Hi, I need you to take on a new machine: a self-driving inspection robot for glass tomato greenhouses. Growers can't forecast their harvest because nobody has time to count fruit. The robot should run along the heating pipes between the crop rows, photograph the trusses on both sides, come back out, cross the concrete headland by itself and take the next row. The pipes are 51 mm across at 550 mm centres. Their ends lie flat on the headland, and a 51 mm bend joins the two pipes level with them, so it has to pass over that. We have 900 mm clear between the plants, 2.0 m of height and a 2.6 m wide headland to turn on.

I want square-on pictures at any height from 0.7 to 1.2 m. Growers will add sensors later, up to 5 kg, which must look from the same heights. It should travel at 0.25 m/s or better and work 8 hours on a charge at a 200 W average, on 24 V like our chargers. The pipe supports are good for 220 kg, all in. Expect 35 °C, full sun, damp air and drips.

People work in the same rows, so it must stop for them, and do no harm if it does touch someone. If it dies in a row, one person has to get it out by hand. We'll build 50 a year. I'd like to stay under €25,000 each in parts and labour, and there's no budget for expensive tooling. How it's made and who makes it is up to you.

## Design

**What the row and the headland ask**

The pipes fix the gauge, and the headland asks for a turn on the spot. At the 220 kg limit each rail wheel carries 540 N. A stiff frame on uneven pipes can stand on two diagonal wheels, so I size for 1,080 N on one. I assume friction of 0.25 on wet pipe and 0.3 on wet concrete. Anything that stands up may get a 200 N push from a person.

**Two sets of wheels that never need switching**

The obvious layout is four stepped wheels that run on both pipe and floor, steered by skidding. With axles 860 mm apart and about 610 mm between the wheels, sideways drag resists with μW × 0.43 m. The wheels can only push with μW × 0.31 m, so it turns only while its wheels spin, which wears the treads. Floor wheels lowered by an actuator would work, but add a powered axis that can fail halfway into a row.

I use separate wheels at fixed heights instead. On the headland the robot stands on four castors and two driven 200 mm tyres at mid-length, while the rail flanges hang 15 mm clear. A pipe end on the floor stands 6 mm above the bottom of the 125 mm treads, so the robot rolls up onto it. At 165 kg, lifting the front off the castors takes about 330 N, or 156 N of push on that 6 mm step. The tyres can give 0.3 × 1,040 = 312 N.

Each tyre hangs on a milled aluminium arm. A spring of 9.9 N/mm, compressed 33 mm, acts at 260 mm from the pivot against the wheel's 180 mm. That gives 470 N at the tyre, about 520 N with the drive's own weight. The arm allows 12.6 mm of droop and 15.7 mm of bump. The castors centre themselves slightly outward, because one that swung inward in a row would meet the pipe.

**Rail axles and travel drives**

The front axle is driven and the rear one carries an encoder that shows slip. Both are the same C45 axle, turned end for end, in bought 25 mm pillow blocks. The pipe can press 94.5 mm outside the bearing's middle: 1,080 N × 94.5 mm over 1,534 mm³ is 67 MPa. At peak torque the chain's pull, 40 mm outside the bearing, raises that to about 80 MPa. The axle's shoulder beside the bearing is drawn sharp; it needs a radius and a fatigue sum. Each wheel is a turned aluminium core with a pressed-on polyurethane tread and a turned nylon flange, which leaves 4.5 mm of play on each side.

One gearmotor type serves all three drives, which keeps price and spares down: 0.64 N m × 50 × 0.92 = 29 N m rated, 44 N m peak.

- Rail axle: rolling needs about 4 N m (220 kg, coefficient 0.03). Wet grip ends at 17 N m, so grip is the limit. At peak torque the 1:1 chain pulls 1.5 kN on its 28.5 mm pitch radius.
- Floor wheels: rolling needs about 3 N m each and wet grip ends at 16 N m. At full bump a tyre presses with about 850 N, 36 mm from the gearbox's face. The chain pulls harder still, so the common gearbox is bought with output bearings for 1.5 kN at 32 mm. The exact pull is 1,542 N, so the drivers' peak must come down or the rating go up.

**Speed follows from the bumper**

Each end has a bought safety bumper that gives 65 mm after it trips. Only one axle brakes, so on wet pipe the robot slows at about 1.2 m/s². From 48 rpm, or 0.314 m/s, it skids 41 mm, after 13 mm of delay: 54 mm. At 0.4 m/s the sum would be 83 mm, so the drivers hold 0.31 m/s.

The bumper is the last resort. Two safety laser scanners at diagonal corners stop the robot before contact. In a row they watch a lane 820 mm wide, so the crop doesn't trip them. For a spot turn they watch a circle of 1,150 mm radius round the 925 mm that the body sweeps.

**Getting the cameras to every height**

A fixed column would need a camera pair at each level, and couldn't show a 5 kg sensor to all of them. I use one carriage with 700 mm of stroke inside a fixed mast. The 2.0 m limit leaves room for a single stage.

Payload and carriage weigh about 65 N. On a belt with a 32 mm pulley that is 1.0 N m all the time, and asks for a reducer. On a ball screw of 5 mm lead it is 0.06 N m. The stepper's 0.35 N m gives 400 N at 80 mm/s. The screw can run back, so the motor has a brake. One profile rail on an aluminium extrusion guides the carriage, and the camera bracket wraps round the screw to keep the load near the rail.

**Frame and covers without tooling**

Moulded covers need tools that 50 robots a year can't repay. The frame is welded from sawn 40 × 40 × 2 mm steel tube, and the covers are laser-cut and folded sheet. With all 220 kg at mid-span between the axles, each long rail sees about 70 MPa.

Deck, skirts and cabinet are steel. Hood and mast are 2 mm aluminium, which saves roughly 28 kg over steel. Folding asks for open corners and constant thickness; welding asks for vented tubes, and for loose holes in the cover. The seats for hood, cabinet and mast are tapped after welding.

**Battery, heat and cables**

Eight hours at 200 W is 1,600 Wh. Lead-acid used to half its charge would weigh about 90 kg and bring the robot to some 236 kg. A 25.6 V, 80 Ah lithium iron phosphate pack holds 2,048 Wh in 19 kg. It stands in a drained well between the axles.

Filtered fans cool hood and cabinet. Rear leads run forward in a tray under the deck, and mast leads pass through the hood. The hood's end walls are notched, so it lifts off without unplugging them. An energy chain of 65 mm radius feeds the carriage. The router sits 10 mm left of the mast's middle: at the top of the stroke the camera lead passes it by 7 mm, where a centred one would leave only about 3 mm.

**Assembly and service**

Weld, tap and coat the frame. Fit castors and axles, then rail motor, chain and guard, then floor drives and bumpers. Lower on the cover, strap in the battery, and add mast, cabinet, power plate and hood. Side panels and pendant come last. With a panel off, the wheels slide off their shafts and a key reaches the chain's tensioning screws.

**Check against the brief**

- Width: met, 804 mm over the hub caps. Height: met, 1,760 mm at the antennas.
- Turning: met, 2.3 m with the scanner field.
- Pipe bend: met on level concrete only, and narrowly. With the floor wheels hanging at full droop, their gearboxes pass 7 mm over the pipe. Until the front axle is up, the sensors that look for the pipe pass 8 mm over it; 2 mm lower, they would be the first to touch. In a row they are 14 mm over the pipe. Of their 20 mm range 81% is assured, or 16 mm, but on a flat plate; whether they find the round pipe from 14 mm has to be tested. The buyer must say how level the headland is: dips deeper than these gaps call for higher gearboxes, and higher sensors of longer range.
- Camera height: met, 640 to 1,340 mm. Payload: the lift carries it, 400 N against 65 N, but mounting is missed for all but small sensors. Cameras and lamps fill the upper part of the camera bracket's sides, so it reaches 82 mm below the cameras and has four M4 clinch nuts there on each side. Sensors on them sit 55 mm under the cameras and travel from 585 to 1,285 mm. The window begins at 600 mm, so one that is 75 mm tall clears its edge from 640 mm up. But between bracket and window only 100 × 75 × 30 mm is free on each side, and 5 kg in two such boxes would be as dense as lead. Where larger sensors can ride has to be worked out.
- Speed: met, 0.31 m/s, and 0.27 m/s backward.
- Supply: met, 24 V nominal, if the chargers have a setting for lithium iron phosphate. Eight hours: met with a new pack if the average is 200 W; that draw is to be tested. Aged to 80%, the pack holds 1,638 Wh against 1,600, so the point at which it is replaced has to be set.
- Mass: estimated at 165 kg, to be weighed.
- Heat: 160 W of gear and sun warm the cabinet's 30 m³/h of air by up to 17 K, to 52 °C, to be tested. The parts' limits have to be checked against that, and hood and mast still need their sums. Drips and damp air: to be tested, and whether the boards need a coating has to be settled.
- Stopping for people: to be tested on wet pipe, since one axle does all the braking. Driving backward is the worse case, because braking then takes load off that axle. Backward, the drivers therefore hold 0.27 m/s: 30 + 11 = 41 mm, which leaves 24 mm for the lost grip.
- Harm on touch: not shown. The bumper trips under 60 N but may reach 400 N in its overtravel; what a leg gets at 54 mm has to be worked out.
- Getting a dead robot out: missed. A lever lifts all three travel brakes, but lever and push bar are at the cabinet end, which faces into the row. With 48 mm free on each side, a worker on the headland can't walk past the robot to reach them. A pull handle therefore stands on the mast's back, which faces the headland, 1.1 to 1.3 m up and screwed into the mast's extrusion. But the robot won't roll until its brakes are lifted, so a second lever must go on this end too; how two levers share the brakes has to be worked out.
- Cost: not costed, so the €25,000 stays open until parts and labour are priced. Folded sheet, one gearmotor type and bought running gear serve it.

One more weak spot: the large folded pieces need their edges broken by hand, so each is inspected before it is coated.

The model that follows has neither the second lever nor a place for larger sensors. It can't be released until both are in.

design.py (build123d, millimetres) builds the pieces and their assembly, and ends with product, the parts list, where each made piece names the folder of its shop programs. Its other words: bodies: what moves as one, the first standing still; joins: how the copies of a body hold; joints: a tree, each at 0 in the pose drawn; after: joints that move first; holds_by: the pair that keeps a setting, or hand, or load; stops: copies that meet at the end of a range; loops: pins that close a linkage; couples: gears, screws, belts and cables; rolls: how it runs on the floor; springs: their two ends; cables: drawn only; order: each copy with the way it comes from, and how far; show: about six seconds of the product at work; along: threaded on before the wire is fixed; yearly: how many are made in a year; spec: the ratings, loads, sizes and flows of such a product; drives: what moves each axis; tools: tool points with their payload; unit: two parts of one bought reducer or screw. Part 1 of 5:

FILE: design.py
"""Greenhouse pipe-rail inspection robot. The cabinet end (-y) is the front; z = 0 is the headland floor."""

import math
from functools import cache

from build123d import *


X, Y, Z = Vector(1, 0, 0), Vector(0, 1, 0), Vector(0, 0, 1)
SIDES = (1, -1)  # right, left
ENDS = (-1, 1)  # front, rear
PITCH = {3: 0.5, 4: 0.7, 5: 0.8, 6: 1.0, 8: 1.25, 10: 1.5}  # ISO metric coarse
CLEAR = {3: 3.4, 4: 4.5, 5: 5.5, 6: 6.6, 8: 9.0, 10: 11.0}  # ISO 273 medium
CLINCH_HOLE, STANDOFF_HOLE = {3: 4.2, 4: 5.4}, {3: 4.2, 4: 7.1}
BUTTON_HOLE = 22.3  # IEC 60947-5-1 panel hole
ENTRY_HOLE, GROMMET_HOLE, SMALL_GLAND, LARGE_GLAND = 40, 13, 20, 32  # the leads' plugs pass these holes
LOOSE_HOLE, DECK_HOLE = 8, {6: 10, 8: 13}  # round their screws, hood and strap may lie 1 mm off and the welded cover 2 mm
THIN, SHEET, STOUT, HEAVY, PLATE, PAD = 1.5, 2, 3, 4, 6, 8  # stock thicknesses
LEAD_IN = 0.5  # chamfer at the mouth of each seat
EDGE_BREAK = 0.3  # on the open cut edges of sheet pieces that are too large to tumble

# Chassis cover and bumpers
WIDTH, LENGTH, CORNER_R = 780, 1500, 40
DECK_Z, SKIRT_Z = 250, 70
NOTCH_H, NOTCH_ANGLE, HUB_ARCH_R, HUB_ARCH_Z = 62, 37, 24, 110
BUMPER_W, BUMPER_H, BUMPER_END_R, BUMPER_EDGE_R = 740, 60, 25, 8
BUMPER_D = 110  # it trips after 10 mm and gives 65 more; from 0.31 m/s the robot stands 54 mm after the trip on wet pipe
CARRIER_T, CARRIER_Y, HANGER_X, HANGER_HOLES = 6, 740, 300, [(-9, 48), (9, 48)]
BUMPER_SKIN, RIBBON, RIBBON_END, EDGE_LEAD_X, EDGE_LEAD_HOLE = 4, (40, 3), 15, 60, 8
CHAMBER, CHAMBERS, CHAMBER_PITCH = (105, 40, 85), 6, 115
SIDE_PANEL, HATCH, HATCH_R = (1360, 176), (1300, 150), 10  # the panel laps over the hatch, 5 mm from the tyre
SIDE_SCREW_PITCH, SIDE_SCREW_ZS, SIDE_SCREW_HOLE = 190, (15, 164), 5
JACK_HOLE = 12  # takes the pin of a jack or stand, and drains the hanger

# Welded ladder frame
TUBE, TUBE_WALL, TUBE_R, VENT_D, PLUG_HEAD = 40, 2, 3, 4, 2
FRAME_TOP = DECK_Z - SHEET
FRAME_MID, FRAME_BOTTOM = FRAME_TOP - TUBE / 2, FRAME_TOP - TUBE
RAIL_X, RAIL_L, END_L, OUTRIGGER_L = 185, 1400, 690, 175
RAIL_IN, RAIL_OUT = RAIL_X - TUBE / 2, RAIL_X + TUBE / 2
RUNG_YS = (-120, 230)
SEAT_X, CABINET_SEAT_YS, MAST_SEAT_YS = 95, (-640, -520), (520, 670)
DECK_PAD, DECK_PAD_HOLE = (30, 40), 11
CABLE_TRAY, CABLE_TRAY_X = (40, 24), -250

# Rail axles and wheels; on the headland they hang clear of the floor
GAUGE, PIPE_D, SIDE_PLAY = 550, 51, 4.5  # pipe rail standard
AXLE_Y, TREAD_D, PIPE_LIFT = 430, 125, 6  # a pipe that lies on the headland lifts the robot 6 mm
AXLE_Z = PIPE_D - PIPE_LIFT + TREAD_D / 2  # bearings, chain guard and encoder pass 15 mm or more over the bend that joins two pipes
AXLE_D, JOURNAL_D, JOURNAL_FIT = 30, 25, 0.02  # 25 h7
BLOCK_H, BLOCK_BOLTS, BLOCK_FOOT = 36.5, 105, 15  # UCP205
BLOCK_RING, RING_OUT = 34.1, 14.3  # UC205 inner ring and its short side; the collar faces inward
BEARING_PAD, BEARING_PAD_T = (50, 160), 10
PAD_Z = AXLE_Z + BLOCK_H
POST_L = FRAME_BOTTOM - PAD_Z - BEARING_PAD_T
FLANGE_X = GAUGE / 2 + PIPE_D / 2 + SIDE_PLAY
FLANGE_D, FLANGE_W, FLANGE_RIM, GUIDE_D = 185, 20, 10, 155
FLANGE_PCD = 64
TREAD_W, ROLLER_D, ROLLER_RECESS, PILOT_D, PILOT_L = 50, 80, 66, 50, 8
BAND_D, BAND_PRESS, BAND_SHOULDER = 84, 0.08, 4  # the tread's steel band is pressed on up to the core's shoulder
STACK_X = RAIL_X + RING_OUT
SHOULDER_X = STACK_X - BLOCK_RING
SPACER_D, SHORT_SPACER, HUB_W = 33, 22, 28
LONG_SPACER = 2 * SHORT_SPACER + HUB_W
HUB_X = STACK_X + SHORT_SPACER
ROLLER_FLOOR = STACK_X + LONG_SPACER - FLANGE_X
AXLE_END = FLANGE_X + PILOT_L - 1
KEY_W, KEY_H, KEYSEAT, HUB_KEYWAY = 8, 7, 4, 15.9  # DIN 6885 A
WHEEL_KEY, WHEEL_KEY_X, HUB_KEY = 32, 290, 25
END_WASHER, AXLE_LOCK, HUB_LOCK = (40, 6), (13.5, 8.7, 2.5), (9, 5.4, 1.8)  # wedge-lock washers M8 and M5
DETECTOR_Y, DETECTOR_Z, DETECTOR_SHELF = -675, PIPE_D + 8, 100  # it clears a pipe on the headland by 8, and is 14 over the pipe in a row
ENCODER_PAD_Z = AXLE_Z + 50

# Corner castors
CASTOR_X, CASTOR_Y, CASTOR_D, CASTOR_W = 340, 570, 75, 28
CASTOR_H, CASTOR_TRAIL, CASTOR_PLATE, CASTOR_BOLTS = 100, 22, (67, 77, 3), (50, 60)
# Each castor's plate is turned, so that its centring spring holds a hanging wheel this far outward, 24 mm from the pipe.
# A castor that lands backward beside the pipe then always flips on the outer side
CASTOR_TOE = 8
CASTOR_POST_L = FRAME_BOTTOM - CASTOR_H - PLATE

# The gearmotor of all three travel drives: size 70 planetary gearbox
GEARBOX_D, GEARBOX_PILOT, GEARBOX_PCD, GEARBOX_SHAFT, GEARBOX_KEY = 70, 52, 62, 16, 5
WHEEL_SEAT, SHAFT_END, MOTOR_GLAND, BRAKE_LEVER = 8, 36, (0, 0, -210), (42, 0, -180)
GEARBOX_KEYWAY = GEARBOX_SHAFT / 2 + 2.3

# Rail drive
CHAIN_PITCH, CHAIN_ROLLER, TEETH, TOOTH_W, SPAN_LINKS = 12.7, 8.5, 14, 7.2, 13  # ISO 606 08B-1
SPROCKET_HUB, SET_SCREW_Z = 42, 19
PITCH_R = CHAIN_PITCH / 2 / math.sin(math.pi / TEETH)
REDUCER_Z, CHAIN_TAKE_UP = 130, 10
CHAIN_SPAN, CHAIN_RISE = SPAN_LINKS * CHAIN_PITCH, REDUCER_Z - AXLE_Z
CHAIN_ANGLE = math.degrees(math.asin(CHAIN_RISE / CHAIN_SPAN))
CHAIN_RUN = CHAIN_SPAN * math.cos(math.radians(CHAIN_ANGLE))
REDUCER = Vector(HUB_X + TOOTH_W - HUB_W - WHEEL_SEAT, -AXLE_Y + CHAIN_RUN, REDUCER_Z)  # the gearbox's face
SLIDE_SCREWS = [(-54, -12), (54, -12), (-30, 46), (30, 46)]  # between the chain's runs, behind and above it: a key reaches all four
GUARD_FLOOR, GUARD_KEY_SLOT = -CHAIN_RISE - 41, 8
GUARD_SCREWS = [(y, GUARD_FLOOR + 12) for y in (-45, 45)]

# Floor drives on their swing arms
TYRE_D, TYRE_W, TYRE_X = 200, 40, 345
HUB_Z, HUB_CAP, HUB_SINK, WHEEL_HUB = TYRE_D / 2, (30, 36), 7, (-8, 21)
ARM_X, ARM_T, ARM_WALL, ARM_REACH, TAIL_REACH = 308, 30, 9, 180, 80  # the pivot lies ahead of the hub and the spring behind it
ARM_BOSS, ARM_EYE, ARM_TAIL, ARM_RANGE = 44, 18, 12, (-4, 5)  # 12.6 mm of droop and 15.7 of bump at the tyre
PIN_D, PIN_FIT, PIN_PLAY, BUSH_D, BUSH_FLANGE = 12, 0.05, 0.8, 14, 1
LUG_GAP = BUSH_FLANGE + 0.6
PIN_GRIP = ARM_T + 2 * LUG_GAP + 2 * PLATE
SPRING_D, SPRING_WIRE, SPRING_COILS, SPRING_FITTED, SPRING_FREE = 32, 4, 12, 90, 123  # 520 N on a tyre, 260 at full droop
SPRING_X, SPRING_Z = ARM_X + ARM_T / 2, HUB_Z + ARM_TAIL
POST_STEM_D, POST_TIP_D, DROOP_WASHER = 20, 10, (22, 6.6, 2)
TAIL_SLOT, TAIL_SLOT_X = (19, 15), -TAIL_REACH - 1  # the welded post moves along it as the arm swings, and its flanks take the tyre's side load
OUTRIGGER_YS = (-CASTOR_Y, -ARM_REACH, TAIL_REACH, CASTOR_Y)

# Battery and power plate
BATTERY, TRAY_Z, TRAY_DRAIN = (320, 300, 180), 155, 8
BATTERY_MAT, BATTERY_MAT_X = (30, 260, 3), 110
BATTERY_Y, WELL_L = sum(RUNG_YS) / 2, RUNG_YS[1] - RUNG_YS[0] - TUBE
BATTERY_Z = TRAY_Z + SHEET + BATTERY_MAT[2]
BATTERY_TOP = BATTERY_Z + BATTERY[2]
STRAP_YS = (RUNG_YS[0] - TUBE / 2 - DECK_PAD_HOLE, RUNG_YS[1] + TUBE / 2 + DECK_PAD_HOLE)
BATTERY_PAD, PAD_SQUEEZED = (40, 260, 6), 4
STANDOFF_L = 12
POWER_PLATE, POWER_Y, POWER_POSTS = (380, 250), -340, (300, 220)
POWER_Z = FRAME_TOP + STANDOFF_L + SHEET
DRIVER_XS, DRIVER, DRIVER_EARS, STOP_PLUG = (20, 65, 110, 155), (34, 140, 80), 152, 18
CONTACTOR_SPOTS, FUSE_AT, BUSBAR_AT, PRECHARGE_AT = [(-26, 60), (-82, 60)], (-130, 60), (-75, -55), (-140, -45)
CONTACTOR_EARS, FUSE_EARS, BUSBAR_EARS, PRECHARGE_EARS = 70, 84, 84, 64
SHUNT, SHUNT_AT, SHUNT_EARS = (34, 100, 30), (70, 105), 122  # it lies across the plate, behind the drivers
MOTOR_WAYS, CABINET_WAYS = [(x, -186) for x in (-110, -60, 60)], [(x, -580) for x in (60, 0)]

# Laser scanners
SCANNER_X, SCANNER_Y, SCANNER_W, SCANNER_SCREWS, SCANNER_WAY = 281, 681, 62, 44, (0, 51)
SCANNER_TURN = 45  # each head looks out over its corner and sees one end and one flank; its blind quarter holds the post and faces the body
SCANNER_BASE_H, SCANNER_WINDOW_TOP, SCANNER_OUTLET = 29, 60, (2, 22)
SCANNER_LEADS = [(s * 4.5, 0) for s in SIDES]
ROOF, ROOF_R, ROOF_SHIFT, ROOF_RIM, ROOF_SKIN = (116, 124, 12), 15, 12, 3, 6
ROOF_POST, ROOF_POST_AT, ROOF_POST_SCREW = (25, 76), (-33, 54), 6
LEAD_COVER, LEAD_COVER_SCREW_ZS = (18, 28), (7, 17)  # its outer side and its top
DOUBLER, DOUBLER_AT = (100, 100), (-15, 35)

# Hood
HOOD_W, HOOD_Y, HOOD_BROW, HOOD_CREST, HOOD_TAIL = 500, 480, 296, (-415, 366), 228
HOOD_LINE = [(-HOOD_Y, HOOD_BROW), HOOD_CREST, (HOOD_Y, HOOD_TAIL)]
LID_INSET, LID_SCREW_X, LID_SCREW_RUN = 8, 235, range(25, 900, 215)
RIM_W, LID_GASKET, LID_GAP, LID_LIP = 24, 3, 2, 20  # the screws squeeze the gasket by a third
HOOD_FOOT, HOOD_SCREW_YS = 46, (-300, 140, 400)
FAN_AT, FILTER_W, FAN_W, FAN_SCREWS, FAN_HOLE = (0, 118), 105, 92, 82.5, 88
FILTER_MAT, FAN_T, FAN_GUARD_T = (96, 4), 25, 1.5
OUTLET_AT, ISOLATOR_AT, CHARGE_AT = (240, 118), (-150, 170), (-40, 170)
ISOLATOR_HOLE, ISOLATOR_SCREWS, ISOLATOR_POLES = 59, 55, 36
WAY_Z, FRONT_WAY_XS, REAR_WAY_XS = 45, (-150, -75), (-70, 70)

# Cabinet
CABINET = Vector(0, -690, DECK_Z)
CAB_W, CAB_D, CAB_H, CAB_BEND, CHEEK_H, CHEEK_RUN = 440, 200, 580, 4, 30, 70
CAB_RETURN, BACK_SCREW_X, BACK_SCREW_ZS = 25, 204, (40, 290, 540)
DOOR_W, DOOR_H, DOOR_Z, DOOR_GAP = 400, 450, 262, 3
DOOR_D, HINGE_X, HINGE_Y, HINGE_PIN = 16, -191, 8.5, 5
STOP_Y, STOP_OPENING, STOP_R, STOP_TOP = 21.5, (336, 386), 10, 502
LIP, GASKET, PIN_WAY, DRAIN = (2, 16), (12, 6), 7, (140, 11)
DOOR_OPEN, STAY_PIN, STAY_POST, STAY_Z = 105, Vector(-71, 14), Vector(20, 45), 82
STAY_W, STAY_BUSH, STAY_PLAY, STAY_POST_D, STAY_SPIGOT = 20, (8, 2.6, 14, 2), 0.4, 20, 10
PANEL, PANEL_CUTOUT, PANEL_Z, PANEL_SCREEN = (204, 146, 6), (192, 138), 114, (152, 86)  # 7-inch panel
PANEL_SCREEN_Y, GLASS_ROOM = 7, 1
PANEL_DEPTH, PANEL_SCREWS = 32, (160, 56)
LATCH_AT, LATCH_PLATE, LOCK_DROP, LOCK_D = (140, 23), (30, 88), 42, 16
CAM_L, CAM_W, CAM_SQUARE, RAMP_TIP, RAMP_ANGLE, RAMP_HEADING = 42, 20, 8, 0.6, 18, 45
BAR_D, BAR_WALL, BAR_L, BAR_OUT, BAR_Z = 38, 2, 400, 43, 537
BRACKET_T, BRACKET_H, BRACKET_NOSE, BRACKET_SCREWS, BAR_SOCKET = 12, 75, 25, 50, 5
CONTROL_Y, CONTROL_PITCH = 58, 79
MONITOR_FRAME, MONITOR_WINDOW, MONITOR_SCREEN = (335, 198, 22), (314, 180), (294, 165)
MONITOR_SLOPE, MONITOR_Y, MONITOR_LIFT = 55, 135, 16
MONITOR, VESA, STAND_FOOT, STAND_SCREWS = (320, 186), 75, 40, [(x, y) for x in (-110, 110) for y in (170, 184)]
MONITOR_WAY_Z, FRAME_SCREW_YS, FRAME_SCREW_DEPTH, FRAME_SCREW_HOLE = 562, (-60, 60), 9, 4
FRAME_PLAY = 0.4  # beside each of the stand's tabs, for the folds and both coats
STAND_W = MONITOR_FRAME[0] - 2 * (THIN + FRAME_PLAY)
PENDANT, PENDANT_Y, PENDANT_Z, PENDANT_LEAN = (64, 122, 24), 160, 425, 23
PEG_AT, PEG_D, PEG_L, SOCKET_AT = (70, 438), 40, 22, (130, 95)
# A filter fan low in the right side blows about 30 m3/h past the gear and out at the top of the back: 60 W and 100 W of sun warm the air by 12 K
CAB_FAN_AT, CAB_OUTLET_AT = (100, 200), (-120, 515)
RELEASE_AT, RELEASE_SCREWS, RELEASE_BOSS, RELEASE_PIVOT, RELEASE_SWING = (-70, -580), (36, 40), 20, (0, 10, 35), 50

# Mounting plate in the cabinet; it passes the door's opening, and so does a driver to each screw
MOUNT, MOUNT_Z, MOUNT_POSTS = (320, 370), DOOR_Z, (290, 340)
COMPUTER_AT, COMPUTER, COMPUTER_EARS = (-78, 95), (160, 120, 55), (80, 144)
BOARD_AT, BOARD, BOARD_HOLES, BOARD_T, BOARD_LIFT = (82, 100), (150, 100), (140, 90), 1.6, 10
DIN_Z, DIN_L, DIN_SCREW_XS = -100, 310, (-145, 0, 145)  # EN 60715, 35 x 7.5
SWITCH_X, CONVERTER_X, RELAY_X, FUSE_XS, TERMINAL_X = -135, -96, -38, (7, 25, 43), 104

# Mast
MAST = Vector(0, 490, DECK_Z)
MAST_W, MAST_D, MAST_H = 242, 220, 1246
HEAD_W, HEAD_D, HEAD_H, CAP_H = 250, 228, 34, 64
COVER_FLANGE, COVER_SCREW_Y, COVER_SCREW_ZS = 26, 15, (60, 350, 640, 930, 1180)
FACE_SCREW_X, ROUTER_X, ROUTER_ZS, ANCHOR_Z = 40, -10, (1040, 1167), 845  # the router makes way for the camera lead
ANTENNA_X, ANTENNA_L, ANTENNA_HOLE, TOWER_D, TOWER_TIERS = 96, 198, 6.5, 50, (67, 38, 40, 13)
TOWER_SEAM = 12
SIDE_H = MAST_H + SHEET - HEAD_H + 5  # a side swings out from under the collar
CAP_POSTS, HEAD_WAY_XS = (130, 70), (-ANTENNA_X, 45, ANTENNA_X)
REAR_STOP_AT, REAR_RESET_AT = (-60, 750), (-60, 680)  # this end faces the headland in a row
WINDOW, WINDOW_Y, WINDOW_Z, WINDOW_LAP, WINDOW_TAPE = (110, 820), 112, 760, 10, 1
FOOT_T, FOOT_SCREW_YS, FOOT_SCREW_Z, TOP_PLATE_T, BACK_NUT_ZS = 15, (70, 150), 8, 12, (150, 480, 840, 1090)
PULL_HANDLE = (26, 60, 42, 10)  # width, height, room for the hand, and metal under the screws' heads; the upper two back nuts hold it

# Camera lift
SPINE, SLOT_W, SLOT_LIP, SLOT_DEPTH = (40, 80), 8.2, 3, 12
SPINE_Y = MAST_D - SHEET - SPINE[1] / 2
SPINE_FACE, SPINE_L = SPINE_Y - SPINE[1] / 2, MAST_H - FOOT_T - TOP_PLATE_T
CORE_YS = (SPINE_Y - SPINE[0] / 2, SPINE_Y + SPINE[0] / 2)
LIFT_Z, STROKE, LEAD = 740, 700, 5
GUIDE_L, GUIDE_PITCH, GUIDE_BLOCK, GUIDE_HOLES = 760, 60, (47, 24, 60), (38, 30)  # size 15 flange block
CARRIAGE, NUT_D, NUT_PCD = (60, 54, 70), 28, 38  # SFU1605 nut
SCREW_Y = SPINE_FACE - GUIDE_BLOCK[1] - CARRIAGE[1] / 2
MOTOR_Z, NEMA_HOLES, NEMA_PILOT = 206, 47.14, 38.1  # NEMA 23
HOUSING, COUPLING_ROOM, THRUST_BEARING, TOP_BEARING = (60, 68), NEMA_PILOT + 0.1, (12, 28, 8), (10, 26, 8)  # 6001, 6000
HOUSING_TOP, HOUSING_SEAT = MOTOR_Z + HOUSING[1], SPINE_FACE - SCREW_Y
JAW_L, JAW_PLAY, JAW_SCREW_ZS = 34, 0.4, (12, 56)  # the jaws go over the spine as it is extruded
BUFFER = (30, 14, 18)
GUIDE_ZS = [LIFT_Z + GUIDE_PITCH * k for k in range(-6, 7)]
BUFFER_ZS = [LIFT_Z + end * (GUIDE_L + BUFFER[1]) / 2 for end in ENDS]
LIMIT_ZS = [LIFT_Z + end * (STROKE / 2 + 15) for end in ENDS]
STRIP, STRIP_Z = (12, 4, 810), 335
CAMERA_X, CAMERA_Y, CAMERA_SCREWS, CAMERA_BRACKET_Z = 80, 113, 45, (-95, 70)  # at the bottom of the stroke it stays 13 mm over the bearing cap's screws
PAYLOAD_SCREWS, PAYLOAD_Z = (70, 50), -55  # for added sensors, under the cameras
LIGHT, LIGHT_Z, LIGHT_HOLES, HUB_BOX_Z, HUB_BOX_SCREWS = (84, 28), 45, 74, 48, 84
LIGHT_PLUG, LIGHT_PAD = (-24, -8), 0.5  # each lamp lies on a thermal pad, and the camera bracket is its heat sink
TRACK_X, TRACK_Y, TRACK_R, TRACK_END = 10, 21, 65, (15, 23, 30)  # the energy chain's middle, radius and end brackets
TRACK_ARM_Z, TRACK_ARM_SCREWS = (-70, -6), [(62, -22), (62, -12)]


def at(point, out=Z, across=None):
    """A place at point whose own z points along out, and whose own x along across."""
    return Location(Plane(Vector(point), x_dir=across, z_dir=out))


def corners(w, h, x=0, y=0):
    return [(x + i * w / 2, y + j * h / 2) for i in (-1, 1) for j in (-1, 1)]


def bolt_circle(d, count=4, start=45):
    turns = [math.radians(start + 360 * k / count) for k in range(count)]
    return [(d / 2 * math.cos(turn), d / 2 * math.sin(turn)) for turn in turns]


def drill(d, points, depth, out=Z):
    with Locations(*[at(point, out) for point in points]):
        Hole(d / 2, depth)


def tap(d, points, depth, out=Z):
    """Blind threads, with three pitches of core hole under them."""
    with Locations(*[at(point, out) for point in points]):
        Hole(d / 2, depth)
        Hole(round(d - PITCH[d], 1) / 2, depth + 3 * PITCH[d])


def lead_in(d, point, out=Z):
    with Locations(at(point, out)):
        Cone(d / 2, d / 2 + LEAD_IN, LEAD_IN, align=(Align.CENTER, Align.CENTER, Align.MAX), mode=Mode.SUBTRACT)


def break_edges(edges, size):
    """With a size of 0 the edges stay as the laser leaves them."""
    if size:
        chamfer([edge for edge in edges if not edge.is_closed], size)


def cut_edges(sheet, t):
    """The edges along which a folded sheet's two faces end."""
    normals = {}
    for face in sheet.faces():
        for edge in face.edges():
            normals.setdefault(edge, []).append(face.normal_at(edge @ 0.5))
    return [edge for edge, sides in normals.items() if sides[0].dot(sides[-1]) < 0.1 and not math.isclose(edge.length, t, abs_tol=0.01)]


def beside(points, gap):
    """The open polyline that runs gap to the left of points."""
    points = [Vector(point) for point in points]
    normals = [Z.cross((b - a).normalized()) for a, b in zip(points, points[1:])]
    mitres = [(m + n) / (1 + m.dot(n)) for m, n in zip([normals[0], *normals], [*normals, normals[-1]])]
    return [point + mitre * gap for point, mitre in zip(points, mitres)]


def bent(plane, points, t, r=None):
    """Section of a bent sheet: one face runs through points, the metal lies to their left, r is the inside radius."""
    near, far, r = beside(points, 0), beside(points, t), r or t
    with BuildSketch(plane) as section:
        Polygon(*near, *far[::-1], align=None)
        for k in range(1, len(points) - 1):
            turns_left = (near[k] - near[k - 1]).cross(near[k + 1] - near[k]).Z > 0
            fillet(section.vertices().sort_by_distance(near[k])[0], r + t if turns_left else r)
            fillet(section.vertices().sort_by_distance(far[k])[0], r if turns_left else r + t)
    return section.sketch


def flange(start, end, out, fold, height, t, angle=90, wing=0, flare=0):
    """Bends a flange from the edge start-end of a sheet's outer face toward fold, with an inside radius of t.
    Its leg is wing wider than the bend at each side, and flare wider again at its tip."""
    start, end, along, turn = Vector(start), Vector(end), out.cross(fold), math.radians(angle)
    middle, half = (start + end) / 2, (end - start).length / 2
    with BuildSketch(Plane(middle, x_dir=out, z_dir=along)) as bend:
        with BuildLine():
            outer, inner = CenterArc((0, 2 * t), 2 * t, -90, angle), CenterArc((0, 2 * t), t, -90, angle)
            Line(outer @ 0, inner @ 0)
            Line(outer @ 1, inner @ 1)
        make_face()
    extrude(bend.sketch, amount=half, both=True)
    root = middle + out * 2 * t * math.sin(turn) + fold * 2 * t * (1 - math.cos(turn))
    inward, leg = fold * math.cos(turn) - out * math.sin(turn), height - 2 * t * math.tan(turn / 2)
    with BuildSketch(Plane(root, x_dir=out * math.cos(turn) + fold * math.sin(turn), z_dir=inward)) as outline:
        Polygon((0, -half - wing), (leg, -half - wing - flare), (leg, half + wing + flare), (0, half + wing), align=None)
    extrude(outline.sketch, amount=t, dir=inward)


def leg_edges(sheet, t):
    """The tips and the ends of a pan's four flanges."""
    return [edge for edge in cut_edges(sheet, t) if edge.center().Z < -3 * t]


def pan(w, h, depth, t):
    """A sheet with its outer face on z = 0 and four flanges folded to -z."""
    x, y = w / 2 - 2 * t, h / 2 - 2 * t
    with BuildSketch() as base:
        Rectangle(2 * x, 2 * y)
    extrude(base.sketch, amount=-t)
    for s in SIDES:
        flange((s * x, -y, 0), (s * x, y, 0), X * s, -Z, depth, t, wing=t - 0.2)
        flange((-x, s * y, 0), (x, s * y, 0), Y * s, -Z, depth, t, wing=t - 0.2)


def turned(*profile):
    """Revolves the half section (radius, z) about z."""
    with BuildSketch(Plane.XZ) as half:
        Polygon(*profile, align=None)
    revolve(half.sketch, Axis.Z)


def block(w, h, z0, z1, centres=((0, 0),), r=0, mode=Mode.ADD):
    with BuildSketch(Plane.XY.offset(z0)) as outline:
        with Locations(*centres):
            RectangleRounded(w, h, r) if r else Rectangle(w, h)
    extrude(outline.sketch, amount=z1 - z0, mode=mode)


def disc(d, z0, z1, centres=((0, 0),), mode=Mode.ADD):
    with BuildSketch(Plane.XY.offset(z0)) as outline:
        with Locations(*centres):
            Circle(d / 2)
    extrude(outline.sketch, amount=z1 - z0, mode=mode)


def hexagon(flats, z0, z1, mode=Mode.ADD):
    with BuildSketch(Plane.XY.offset(z0)) as outline:
        RegularPolygon(flats / 2, 6, major_radius=False)
    extrude(outline.sketch, amount=z1 - z0, mode=mode)


def stub(d, length, points, out):
    with Locations(*[at(point, out) for point in points]):
        Cylinder(d / 2, length, align=(Align.CENTER, Align.CENTER, Align.MIN))


def keyway(w, to, z0, z1):
    block(to, w, z0, z1, [(to / 2, 0)], mode=Mode.SUBTRACT)


# ---------------------------------------------------------------- Frame


def frame_tube(length):
    with BuildPart() as tube:
        with BuildSketch(Plane.YZ):
            RectangleRounded(TUBE, TUBE, TUBE_R)
            RectangleRounded(TUBE - 2 * TUBE_WALL, TUBE - 2 * TUBE_WALL, TUBE_R - TUBE_WALL, mode=Mode.SUBTRACT)
        extrude(amount=length / 2, both=True)
        drill(VENT_D, [(0, 0, -TUBE / 2)], 2 * TUBE_WALL)
    return tube.part


def make_long_rail():
    return frame_tube(RAIL_L)


def make_end_member():
    return frame_tube(END_L)


def make_rung():
    return frame_tube(2 * RAIL_IN)


def make_outrigger():
    return frame_tube(OUTRIGGER_L)


def make_bearing_post():
    return frame_tube(POST_L)


def make_castor_post():
    return frame_tube(CASTOR_POST_L)


def make_castor_pad():
    with BuildPart() as pad:
        block(*CASTOR_PLATE[:2], 0, PLATE, r=6)
        drill(6, corners(*CASTOR_BOLTS), PLATE)
    return pad.part


def make_cable_tray():
    """Carries the rear leads along the left side, under the outriggers."""
    half, depth = CABLE_TRAY[0] / 2, CABLE_TRAY[1]
    with BuildPart() as tray:
        extrude(bent(Plane.XZ, [(-half, depth), (-half, 0), (half, 0), (half, depth)], THIN), amount=CASTOR_Y, both=True)
        drill(TRAY_DRAIN, [(0, end * CASTOR_Y / 2) for end in ENDS], THIN)
    return tray.part


def make_bearing_pad():
    with BuildPart() as pad:
        with BuildSketch():
            RectangleRounded(*BEARING_PAD, 4)
        extrude(amount=BEARING_PAD_T)
        drill(10, [(0, end * BLOCK_BOLTS / 2) for end in ENDS], BEARING_PAD_T)
    return pad.part


def make_seat_bar(edge_break=EDGE_BREAK):
    with BuildPart() as bar:
        with BuildSketch():
            Rectangle(2 * RAIL_IN, TUBE)
        extrude(amount=PAD)
        break_edges(bar.edges().group_by(Axis.Z)[0], edge_break)
        drill(8, [(s * SEAT_X, 0, PAD) for s in SIDES], PAD)
    return bar.part


def make_deck_pad():
    with BuildPart() as pad:
        with BuildSketch() as outline:
            Rectangle(*DECK_PAD, align=(Align.MIN, Align.CENTER))
            fillet(outline.vertices().group_by(Axis.X)[-1], 6)
        extrude(amount=PAD)
        drill(6, [(DECK_PAD_HOLE, 0, PAD)], PAD)
    return pad.part


def make_motor_plate():
    """The sprocket passes its window; its slots let the gearmotor move back to tension the chain."""
    top, bottom, half, window = FRAME_BOTTOM - REDUCER.Z, GUARD_FLOOR + 4, 75, 64
    with BuildPart() as plate:
        with BuildSketch() as outline:
            Polygon((-half, bottom), (half, bottom), (half, top), (-half, top), align=None)
            fillet(outline.vertices().group_by(Axis.Y)[0], 12)
            RectangleRounded(window + CHAIN_TAKE_UP, window, 10, mode=Mode.SUBTRACT)
            with Locations(*SLIDE_SCREWS):
                SlotCenterToCenter(CHAIN_TAKE_UP, CLEAR[6], mode=Mode.SUBTRACT)
        extrude(amount=PLATE)
        drill(CLEAR[4], GUARD_SCREWS, PLATE)
    return plate.part


def make_pivot_lug():
    with BuildPart() as lug:
        with BuildSketch():
            Rectangle(TUBE - 2 * TUBE_R, FRAME_BOTTOM - HUB_Z, align=(Align.CENTER, Align.MIN))
            Circle(TUBE / 2 - TUBE_R)
        extrude(amount=PLATE)
        drill(PIN_D + 0.2, [(0, 0, PLATE)], PLATE)
    return lug.part


KEY_WAY_D = 12


def make_bumper_hanger():
    """A stub of the frame's tube; the screws go in through the holes in its back."""
    with BuildPart() as hanger:
        block(TUBE, TUBE, PAD, FRAME_BOTTOM - SKIRT_Z, r=TUBE_R)
        block(TUBE - 2 * TUBE_WALL, TUBE - 2 * TUBE_WALL, 0, FRAME_BOTTOM, r=TUBE_R - TUBE_WALL, mode=Mode.SUBTRACT)
        drill(CLEAR[6], [(x, -TUBE / 2, z) for x, z in HANGER_HOLES], 2 * TUBE_WALL, Y)
        drill(KEY_WAY_D, [(x, TUBE / 2, z) for x, z in HANGER_HOLES], 2 * TUBE_WALL, Y)
    return hanger.part


def make_bumper_beam():
    """Backs the bumper's carrier between the hangers; the ribbon switch's lead leaves it by a grommet."""
    with BuildPart() as beam:
        add(frame_tube(2 * HANGER_X - TUBE))
        drill(GROMMET_HOLE, [(EDGE_LEAD_X, 0, 0)], TUBE, Y)
    return beam.part


def make_detector_bracket():
    reach = GAUGE / 2 - RAIL_OUT
    with BuildPart() as bracket:
        extrude(bent(Plane.XZ, [(0, FRAME_MID - DETECTOR_SHELF), (0, 0), (reach + 20, 0)], STOUT), amount=TUBE / 2, both=True)
        drill(18.5, [(reach, 0, STOUT)], STOUT)
    return bracket.part


def make_battery_tray(edge_break=EDGE_BREAK):
    """A well between the rails and rungs. The battery stands on two mats, clear of the drains."""
    with BuildPart() as tray:
        pan(2 * RAIL_IN, WELL_L, FRAME_MID - TRAY_Z, SHEET)
        break_edges(leg_edges(tray, SHEET), edge_break)
        drill(TRAY_DRAIN, [(0, 0), *corners(2 * RAIL_IN - 40, WELL_L - 40)], SHEET)
    return tray.part


def arm_clearance(angle, radius):
    """How far from the arm's middle plane a stop of that radius must lie to meet the tail at that angle."""
    turn = math.radians(abs(angle))
    return (ARM_REACH + TAIL_REACH + radius) * math.tan(turn) + ARM_TAIL / math.cos(turn)


BUMP_STOP_Z = HUB_Z + round(arm_clearance(ARM_RANGE[1], POST_STEM_D / 2), 1)
DROOP_STOP_Z = HUB_Z - round(arm_clearance(ARM_RANGE[0], DROOP_WASHER[0] / 2), 1)
POST_STEPS = [z - DROOP_STOP_Z for z in (BUMP_STOP_Z, SPRING_Z + SPRING_FITTED, FRAME_BOTTOM)]


def make_spring_post():
    """The upper shoulder seats the spring and the lower one is the arm's bump stop; the tip passes through the arm to the droop washer."""
    (tip, stem, body), (bump, seat, top) = (POST_TIP_D / 2, POST_STEM_D / 2, SPRING_D / 2), POST_STEPS
    with BuildPart() as post:
        turned((0, 0), (tip - 0.5, 0), (tip, 0.5), (tip, bump), (stem, bump), (stem, seat), (body, seat), (body, top), (0, top))
        tap(6, [(0, 0, 0)], 16, -Z)
    return post.part


# ---------------------------------------------------------------- Running gear


def make_axle():
    """Both ends carry a bearing, spacers and a wheel, drawn up to the shoulder by an end screw."""
    r, big = (JOURNAL_D - JOURNAL_FIT) / 2, AXLE_D / 2
    half = [(r - 1, AXLE_END), (r, AXLE_END - 1), (r, SHOULDER_X), (big, SHOULDER_X)]
    with BuildPart() as axle:
        turned((0, AXLE_END), *half, *[(x, -z) for x, z in half[::-1]], (0, -AXLE_END))
        for s in SIDES:
            tap(8, [(0, 0, s * AXLE_END)], 20, Z * s)
        with BuildSketch(Plane((JOURNAL_D / 2 - KEYSEAT, 0, 0), x_dir=Z, z_dir=X)):
            with Locations((WHEEL_KEY_X, 0), (-WHEEL_KEY_X, 0)):
                SlotOverall(WHEEL_KEY, KEY_W)
            with Locations((HUB_X + HUB_W / 2, 0)):
                SlotOverall(HUB_KEY, KEY_W)
        extrude(amount=KEYSEAT, mode=Mode.SUBTRACT)
    return axle.part


def make_rail_roller():
    """The core on which the tread is pressed; z = 0 is the face that takes the flange, which shuts the tread in."""
    bore, seat, pilot, recess, floor = JOURNAL_D / 2, ROLLER_D / 2, (PILOT_D - 0.1) / 2, ROLLER_RECESS / 2, ROLLER_FLOOR
    shoulder, back = BAND_D / 2, -TREAD_W - BAND_SHOULDER
    with BuildPart() as roller:
        turned((bore, floor + 0.5), (bore + 0.5, floor), (recess, floor), (recess, back), (shoulder - 1, back), (shoulder, back + 1), (shoulder, -TREAD_W),
               (seat, -TREAD_W), (seat, -1), (seat - 1, 0), (pilot, 0), (pilot, PILOT_L - 1), (pilot - 1, PILOT_L), (bore, PILOT_L))
        keyway(KEY_W, HUB_KEYWAY, floor, PILOT_L)
        tap(6, bolt_circle(FLANGE_PCD), 16)
    return roller.part


def make_wheel_flange():
    """Its cone finds the pipe, and its face guides the wheel along the pipe's outer side."""
    bore, rim = PILOT_D / 2, FLANGE_D / 2
    with BuildPart() as wheel:
        turned((bore, LEAD_IN), (bore + LEAD_IN, 0), (GUIDE_D / 2, 0), (rim, FLANGE_W - FLANGE_RIM), (rim, FLANGE_W - 2), (rim - 2, FLANGE_W),
               (bore, FLANGE_W))
        drill(CLEAR[6], bolt_circle(FLANGE_PCD), FLANGE_W)
    return wheel.part


def ring(outside, bore, length):
    r, b = outside / 2, bore / 2
    with BuildPart() as part:
        turned((b, 0), (r, 0), (r, length - 0.5), (r - 0.5, length), (b, length))
    return part.part


def make_short_spacer():
    return ring(SPACER_D, JOURNAL_D + 0.2, SHORT_SPACER)


def make_long_spacer():
    return ring(SPACER_D, JOURNAL_D + 0.2, LONG_SPACER)


def make_end_washer():
    return ring(END_WASHER[0], CLEAR[8], END_WASHER[1])


def make_chain_guard(edge_break=EDGE_BREAK):
    """A trough with closed ends under and outside the chain; it comes off downward.
    The chain is tensioned with the guard on: a key reaches two screws through its slots and two over its edge."""
    reach, floor, lip, hem, ahead, behind = 33, GUARD_FLOOR, GUARD_FLOOR + 22, 41, 44, 68
    with BuildPart() as guard:
        extrude(bent(Plane.XZ.offset(-behind), [(0, lip), (0, floor), (reach, floor), (reach, hem)], THIN), amount=CHAIN_RUN + ahead + behind)
        with BuildSketch(Plane.YZ.offset(reach)):
            with Locations((-CHAIN_RUN, 50 - CHAIN_RISE)):
                SlotCenterToCenter(100, SPROCKET_HUB + 6, rotation=90)
            with Locations(*SLIDE_SCREWS[:2]):
                SlotCenterToCenter(CHAIN_TAKE_UP, GUARD_KEY_SLOT)
        extrude(amount=-THIN, mode=Mode.SUBTRACT)
        break_edges(cut_edges(guard, THIN), edge_break)
        for end, y in zip(ENDS, (-CHAIN_RUN - ahead, behind)):
            root = floor + 4 * THIN
            block(THIN, THIN, root, hem, [(reach - THIN / 2, y - end * THIN / 2)])  # the sheet runs on at full thickness into the end
            flange((reach, y, root), (reach, y, hem), Y * end, -X, 26, THIN)
            break_edges(guard.faces().sort_by(Axis((0, 0, 0), Y * end))[-1].edges().group_by(Axis.X)[0], edge_break)
        drill(CLINCH_HOLE[4], [(0, *point) for point in GUARD_SCREWS], THIN, X)
    return guard.part


def make_reducer_ring():
    """Takes the gearbox's pilot and screws, and slides with it on the motor plate."""
    with BuildPart() as slide:
        block(128, 96, 0, PLATE, [(0, 10)], 12)
        drill(GEARBOX_PILOT + 0.3, [(0, 0)], PLATE)
        drill(CLEAR[5], bolt_circle(GEARBOX_PCD), PLATE)
        drill(6, SLIDE_SCREWS, PLATE)
    return slide.part


def make_swing_arm():
    """x points to the pivot and z outward; the gearbox sits in the pocket."""
    nose, tail = ARM_REACH + ARM_EYE, TAIL_REACH + 20
    half = [(nose, ARM_EYE), (25, ARM_BOSS), (-25, ARM_BOSS), (-55, ARM_TAIL), (-tail, ARM_TAIL)]
    with BuildPart() as arm:
        with BuildSketch() as outline:
            Polygon(*half, *[(x, -y) for x, y in half[::-1]], align=None)
            fillet([v for v in outline.vertices() if v.X > 1 - tail], 12)
            fillet(outline.vertices().group_by(Axis.X)[0], 3)
        extrude(amount=ARM_T)
        drill(GEARBOX_D + 1, [(0, 0, 0)], ARM_T - ARM_WALL)
        drill(GEARBOX_PILOT, [(0, 0, 0)], ARM_T)
        drill(CLEAR[5], bolt_circle(GEARBOX_PCD), ARM_T)
        lead_in(GEARBOX_PILOT, (0, 0, ARM_T - ARM_WALL), -Z)
        drill(BUSH_D, [(ARM_REACH, 0, 0)], ARM_T)
        lead_in(BUSH_D, (ARM_REACH, 0, 0), -Z)
        lead_in(BUSH_D, (ARM_REACH, 0, ARM_T))
        with BuildSketch(Plane.XZ):
            with Locations((TAIL_SLOT_X, ARM_T / 2)):
                SlotOverall(*TAIL_SLOT)
        extrude(amount=ARM_TAIL, both=True, mode=Mode.SUBTRACT)
    return arm.part


CLIP_GROOVE = (10, 1.25)  # DIN 6799 size 10
PIN_L = PIN_GRIP + 6


def make_pivot_pin():
    r, groove, z = (PIN_D - PIN_FIT) / 2, CLIP_GROOVE[0] / 2, -PIN_GRIP - PIN_PLAY
    with BuildPart() as pin:
        turned((0, 4), (9, 4), (9, 0), (r, 0), (r, z), (groove, z), (groove, z - CLIP_GROOVE[1]), (r, z - CLIP_GROOVE[1]),
               (r, 1 - PIN_L), (r - 1, -PIN_L), (0, -PIN_L))
    return pin.part


def make_suspension_spring():
    with BuildPart() as spring:
        disc(SPRING_D, 0, SPRING_FITTED)
        drill(SPRING_D - 2 * SPRING_WIRE, [(0, 0, 0)], SPRING_FITTED)
    return spring.part


def make_hub_cap():
    r, top = HUB_CAP[0] / 2, HUB_CAP[1]
    with BuildPart() as cap:
        turned((0, 0), (r, 0), (r, top - 3), (r - 3, top), (0, top))
        with Locations((0, 0, top)):
            CounterBoreHole(CLEAR[5] / 2, 5, HUB_SINK)
    return cap.part


# ---------------------------------------------------------------- Chassis cover, bumpers, scanner roofs

SCANNERS = [Pos(-end * SCANNER_X, end * SCANNER_Y, DECK_Z) * Rot(0, 0, 90 + 90 * end) for end in ENDS]
SCANNER_HOLES = [(s * SCANNER_SCREWS / 2, 0) for s in SIDES]
POST_HOLES = [(s * ROOF_POST_SCREW, s * ROOF_POST_SCREW) for s in SIDES]
ROOF_HOLES = [(ROOF_POST_AT[0] + x, ROOF_POST_AT[1] + y) for x, y in POST_HOLES]
POST_BACK = ROOF_POST_AT[1] + ROOF_POST[0] / 2
LEAD_COVER_SCREWS = [(ROOF_POST_AT[0] - ROOF_POST_SCREW, POST_BACK, z) for z in LEAD_COVER_SCREW_ZS]
CABINET_BOLTS = [(s * SEAT_X, y) for s in SIDES for y in CABINET_SEAT_YS]
MAST_BOLTS = [(s * SEAT_X, y) for s in SIDES for y in MAST_SEAT_YS]
HOOD_BOLTS = [(s * (RAIL_OUT + DECK_PAD_HOLE), y) for s in SIDES for y in HOOD_SCREW_YS]
STRAP_BOLTS = [(0, y) for y in STRAP_YS]


def make_deck(edge_break=EDGE_BREAK):
    on_deck = lambda points: [((place * Pos(*point)).position - Z * DECK_Z) for place in SCANNERS for point in points]
    with BuildPart() as deck:
        with BuildSketch():
            RectangleRounded(WIDTH, LENGTH, CORNER_R)
            with Locations((0, BATTERY_Y)):
                RectangleRounded(2 * RAIL_IN, WELL_L, 4, mode=Mode.SUBTRACT)
        extrude(amount=-SHEET)
        break_edges(deck.edges().group_by(Axis.Z)[-1], edge_break)
        drill(DECK_HOLE[8], CABINET_BOLTS + MAST_BOLTS, SHEET)
        drill(DECK_HOLE[6], HOOD_BOLTS + STRAP_BOLTS, SHEET)
        drill(STANDOFF_HOLE[4], corners(*POWER_POSTS, y=POWER_Y), SHEET)
        drill(CLEAR[4], on_deck(SCANNER_HOLES + ROOF_HOLES), SHEET)
        drill(SMALL_GLAND + 0.5, on_deck([SCANNER_WAY]), SHEET)
        drill(LARGE_GLAND + 0.5, MOTOR_WAYS, SHEET)
        drill(ENTRY_HOLE + 14, CABINET_WAYS, SHEET)
        drill(64, [RELEASE_AT], SHEET)
        drill(PIN_WAY, [(DRAIN[0], CABINET.Y + DRAIN[1])], SHEET)
    return deck.part


SIDE_SCREW_YS = [SIDE_SCREW_PITCH * (k - 3.5) for k in range(8)]
SIDE_SCREWS = [(y, SIDE_SCREW_ZS[1]) for y in SIDE_SCREW_YS] + [(end * SIDE_SCREW_YS[-1], SIDE_SCREW_ZS[0]) for end in ENDS]


def make_skirt(edge_break=EDGE_BREAK):
    """One half of the apron, notched for its bumper; the halves meet over the two side hatches."""
    x, y = WIDTH / 2, -LENGTH / 2
    cx, cy, lean = x - CORNER_R, y + CORNER_R, math.radians(NOTCH_ANGLE)
    tip = (cx + 2 * CORNER_R * math.sin(lean), cy - 2 * CORNER_R * math.cos(lean))
    with BuildPart() as skirt:
        extrude(bent(Plane.XY, [(-x, 0), (-x, y), (x, y), (x, 0)], SHEET, CORNER_R - SHEET), amount=FRAME_TOP - SKIRT_Z)
        with BuildSketch():
            Polygon((-tip[0], tip[1]), tip, (cx, cy), (-cx, cy), align=None)
        extrude(amount=NOTCH_H, mode=Mode.SUBTRACT)
        with BuildSketch(Plane.YZ):
            RectangleRounded(HATCH[0], 2 * HATCH[1], HATCH_R)
        extrude(amount=x, both=True, mode=Mode.SUBTRACT)
        seams = skirt.edges().group_by(Axis.Z)[-1] + skirt.edges().group_by(Axis.Y)[-1]
        break_edges([edge for edge in cut_edges(skirt, SHEET) if edge not in seams], edge_break)
        drill(CLINCH_HOLE[4], [(s * x, *point) for s in SIDES for point in SIDE_SCREWS if point[0] < 0], SHEET, X)
    return skirt.part


def make_bumper_carrier(edge_break=EDGE_BREAK):
    with BuildPart() as carrier:
        with BuildSketch(Plane.XZ):
            with Locations((0, BUMPER_H / 2)):
                RectangleRounded(BUMPER_W, BUMPER_H, BUMPER_EDGE_R)
        extrude(amount=CARRIER_T)
        break_edges(carrier.edges().group_by(Axis.Y)[-1], edge_break)
        drill(6, [(s * HANGER_X + x, 0, z) for s in SIDES for x, z in HANGER_HOLES], CARRIER_T, Y)
        drill(EDGE_LEAD_HOLE, [(EDGE_LEAD_X, 0, BUMPER_H / 2)], CARRIER_T, Y)
    return carrier.part

def make_side_panel(edge_break=EDGE_BREAK):
    """With it off, the floor wheel and the rail wheels slide off their shafts, and a key reaches the chain's tensioning screws."""
    length, height = SIDE_PANEL
    with BuildPart() as panel:
        with BuildSketch(Plane.YZ):
            with Locations((0, height / 2)):
                RectangleRounded(length, height, 6)
            with Locations((0, HUB_ARCH_Z - SKIRT_Z - 25)):
                SlotCenterToCenter(50, 2 * HUB_ARCH_R, rotation=90, mode=Mode.SUBTRACT)
        extrude(amount=STOUT)
        break_edges(cut_edges(panel, STOUT), edge_break)
        drill(SIDE_SCREW_HOLE, [(0, *point) for point in SIDE_SCREWS], STOUT, X)
    return panel.part


def make_jack_pad():
    """Closes a bumper hanger at the height of the skirt's edge: the robot is jacked and stood on these four."""
    with BuildPart() as pad:
        block(TUBE, TUBE, 0, PAD, r=TUBE_R)
        drill(JACK_HOLE, [(0, 0)], PAD)
    return pad.part


def make_doubler():
    """Lies under the deck, and spreads a knock on the scanner or its roof."""
    with BuildPart() as plate:
        with BuildSketch():
            with Locations(DOUBLER_AT):
                RectangleRounded(*DOUBLER, 10)
        extrude(amount=-HEAVY)
        drill(CLEAR[4], SCANNER_HOLES + ROOF_HOLES, HEAVY)
        drill(SMALL_GLAND + 14, [SCANNER_WAY], HEAVY)
    return plate.part


def make_roof_post():
    side, height = ROOF_POST
    with BuildPart() as post:
        with BuildSketch():
            Rectangle(side, side)
        extrude(amount=height)
        tap(4, POST_HOLES, 12, -Z)
        tap(4, [(*point, height) for point in POST_HOLES], 12)
        tap(4, [(-ROOF_POST_SCREW, side / 2, z) for z in LEAD_COVER_SCREW_ZS], 10, Y)
    return post.part


def make_lead_cover():
    """Screwed to the post's back, it covers the scanner's leads below the scan plane."""
    (side, top), back, wing = [size - 2 * SHEET for size in LEAD_COVER], POST_BACK + SHEET, SHEET - 0.2
    x0, x1, depth = ROOF_POST_AT[0] - ROOF_POST[0] / 2, ROOF_POST_AT[0] + ROOF_POST[0] / 2 + SHEET, back - SCANNER_W / 2 - 1
    with BuildPart() as cover:
        block(side - x0, SHEET, 1, top, [((x0 + side) / 2, back - SHEET / 2)])
        flange((x1, back, top), (side, back, top), Z, -Y, depth, SHEET, wing=wing)
        flange((side, back, 1 + SHEET), (side, back, top), X, -Y, depth, SHEET, wing=wing)
        drill(CLEAR[4], LEAD_COVER_SCREWS, SHEET, Y)
    return cover.part


def make_scanner_roof():
    """Keeps sun and drips off the scanner; z = 0 is the face that lies on the post."""
    w, l, h = ROOF
    with BuildPart() as roof:
        with BuildSketch(Plane.XY.offset(ROOF_SKIN)):
            with Locations((0, ROOF_SHIFT)):
                RectangleRounded(w, l, ROOF_R)
        extrude(amount=-h)
        chamfer(roof.edges().group_by(Axis.Z)[-1], 1.5)
        block(w - 2 * ROOF_RIM, l - 2 * ROOF_RIM, -h, 0, [(0, ROOF_SHIFT)], ROOF_R - ROOF_RIM, Mode.SUBTRACT)
        with Locations(*[(*point, ROOF_SKIN) for point in ROOF_HOLES]):
            CounterSinkHole(CLEAR[4] / 2, 4.5, counter_sink_angle=90)
    return roof.part


# ---------------------------------------------------------------- Battery bay and hood


def make_battery_strap():
    top, (y0, y1), half = BATTERY_TOP + PAD_SQUEEZED - DECK_Z, STRAP_YS, BATTERY[1] / 2 + 24
    path = [(y0 - 12, 0), (BATTERY_Y - half, 0), (BATTERY_Y - half, top), (BATTERY_Y + half, top), (BATTERY_Y + half, 0), (y1 + 12, 0)]
    with BuildPart() as strap:
        extrude(bent(Plane.YZ, path, HEAVY), amount=BATTERY_PAD[0] / 2, both=True)
        drill(LOOSE_HOLE, STRAP_BOLTS, HEAVY)
    return strap.part


def make_battery_pad():
    """At its free thickness; the strap squeezes it by a third."""
    with BuildPart() as pad:
        block(*BATTERY_PAD[:2], -BATTERY_PAD[2], 0, r=4)
    return pad.part


def make_battery_mat():
    with BuildPart() as mat:
        block(*BATTERY_MAT[:2], 0, BATTERY_MAT[2], r=4)
    return mat.part


def ears(centre, span):
    return [(centre[0], centre[1] + end * span / 2) for end in ENDS]


POWER_EARS = [point for centre, span in [*(((x, 0), DRIVER_EARS) for x in DRIVER_XS), *((centre, CONTACTOR_EARS) for centre in CONTACTOR_SPOTS),
                                         (FUSE_AT, FUSE_EARS), (BUSBAR_AT, BUSBAR_EARS), (PRECHARGE_AT, PRECHARGE_EARS)] for point in ears(centre, span)]
POWER_EARS += [(SHUNT_AT[0] + s * SHUNT_EARS / 2, SHUNT_AT[1]) for s in SIDES]


def make_power_plate():
    with BuildPart() as plate:
        with BuildSketch():
            RectangleRounded(*POWER_PLATE, 6)
        extrude(amount=-SHEET)
        drill(CLEAR[4], corners(*POWER_POSTS), SHEET)
        drill(CLINCH_HOLE[4], POWER_EARS, SHEET)
    return plate.part


def on_lid(run, depth):
    """The point (y, z) that lies run behind the crest and depth under the lid, and the lid's normal there."""
    crest, tail = Vector(HOOD_LINE[1]), Vector(HOOD_LINE[2])
    way = (tail - crest).normalized()
    point, normal = crest + way * run - Z.cross(way) * depth, Z.cross(way)
    return (point.X, point.Y), Vector(0, normal.X, normal.Y)


def hood_line(depth, y):
    """Brow, crest and tail of the line that runs depth under the lid's top, from -y to y."""
    brow, crest, tail = beside(HOOD_LINE, -depth)
    return [brow + (crest - brow) * (-y - brow.X) / (crest.X - brow.X), crest, tail + (crest - tail) * (y - tail.X) / (crest.X - tail.X)]


RIM_DEPTH = 2 * SHEET + LID_GAP
RIM_LINE = hood_line(RIM_DEPTH, HOOD_Y - SHEET)  # the top of the four walls


def hood_side(s):
    """Its outer face lies on x = 0; the flange stands on the deck."""
    y, foot, (brow, crest, tail) = HOOD_Y - SHEET, 2 * SHEET, RIM_LINE
    with BuildPart() as side:
        with BuildSketch(Plane.YZ) as outline:
            Polygon((-y, foot), (y, foot), tail, crest, brow, align=None)
            fillet(outline.vertices().sort_by(Axis.Y)[-1], SHEET)
            with Locations(OUTLET_AT if s > 0 else FAN_AT):
                Circle(FAN_HOLE / 2, mode=Mode.SUBTRACT)
                with GridLocations(FAN_SCREWS, FAN_SCREWS, 2, 2):
                    Circle(CLEAR[4] / 2, mode=Mode.SUBTRACT)
            if s > 0:
                with Locations(CHARGE_AT):
                    Circle(BUTTON_HOLE / 2, mode=Mode.SUBTRACT)
                with Locations(ISOLATOR_AT):
                    Circle(ISOLATOR_HOLE / 2, mode=Mode.SUBTRACT)
                    with GridLocations(ISOLATOR_SCREWS, ISOLATOR_SCREWS, 2, 2):
                        Circle(CLEAR[4] / 2, mode=Mode.SUBTRACT)
        extrude(amount=-s * SHEET)
        flange((0, 4 - y, foot), (0, y - 4, foot), -Z, X * -s, HOOD_FOOT, SHEET)
        drill(LOOSE_HOLE, [(x - s * HOOD_W / 2, y, SHEET) for x, y in HOOD_BOLTS if x * s > 0], SHEET)
    return side.part


def make_hood_right_side():
    return hood_side(1)


def make_hood_left_side():
    return hood_side(-1)


def hood_wall(height, way_xs, end, edge_break):
    """The notches let the hood lift off the looms."""
    with BuildPart() as wall:
        with BuildSketch(Plane.XZ) as outline:
            Rectangle(HOOD_W, height, align=(Align.CENTER, Align.MIN))
            fillet(outline.vertices().group_by(Axis.Y)[0], 2 * SHEET)
            with Locations(*[(x, 0) for x in way_xs]):
                SlotCenterToCenter(2 * WAY_Z, ENTRY_HOLE, rotation=90, mode=Mode.SUBTRACT)
        extrude(amount=SHEET)
        break_edges(wall.edges().group_by(Axis((0, 0, 0), Y * end))[-1], edge_break)
    return wall.part


def make_hood_front(edge_break=EDGE_BREAK):
    return hood_wall(RIM_LINE[0].Y, FRONT_WAY_XS, ENDS[0], edge_break)


def make_hood_rear(edge_break=EDGE_BREAK):
    return hood_wall(RIM_LINE[2].Y, REAR_WAY_XS, ENDS[1], edge_break)


def rim_band(lift, t, inset):
    """A closed band, t thick, that lies lift over the walls and runs from inset inside them to the hood's opening."""
    for rise, thick, trim, mode in ((lift, t, inset / 2, Mode.ADD), (lift - 1, t + 2, RIM_W, Mode.SUBTRACT)):
        brow, crest, tail = beside(RIM_LINE, rise)
        line = [brow + (crest - brow).normalized() * trim, crest, tail + (crest - tail).normalized() * trim]
        extrude(bent(Plane.YZ, line, thick, SHEET + rise), amount=HOOD_W / 2 - (inset if mode == Mode.ADD else RIM_W), both=True, mode=mode)


def lid_holes(d):
    for point, normal in (on_lid(run, 0) for run in LID_SCREW_RUN):
        drill(d, [(s * LID_SCREW_X, *point) for s in SIDES], RIM_DEPTH + 1, normal)


def make_hood_rim(edge_break=EDGE_BREAK):
    """Welded on the four walls, it gives the gasket an unbroken seat."""
    with BuildPart() as rim:
        rim_band(0, SHEET, 0)
        seams = [rim.edges().sort_by_distance((0, end.X, end.Y))[0] for end in RIM_LINE[::2]]
        break_edges([edge for edge in cut_edges(rim, SHEET) if edge not in seams], edge_break)
        lid_holes(CLINCH_HOLE[4])
    return rim.part


def make_lid_gasket():
    """At its free thickness."""
    with BuildPart() as gasket:
        rim_band(SHEET, LID_GASKET, LID_INSET)
        lid_holes(CLEAR[4])
    return gasket.part
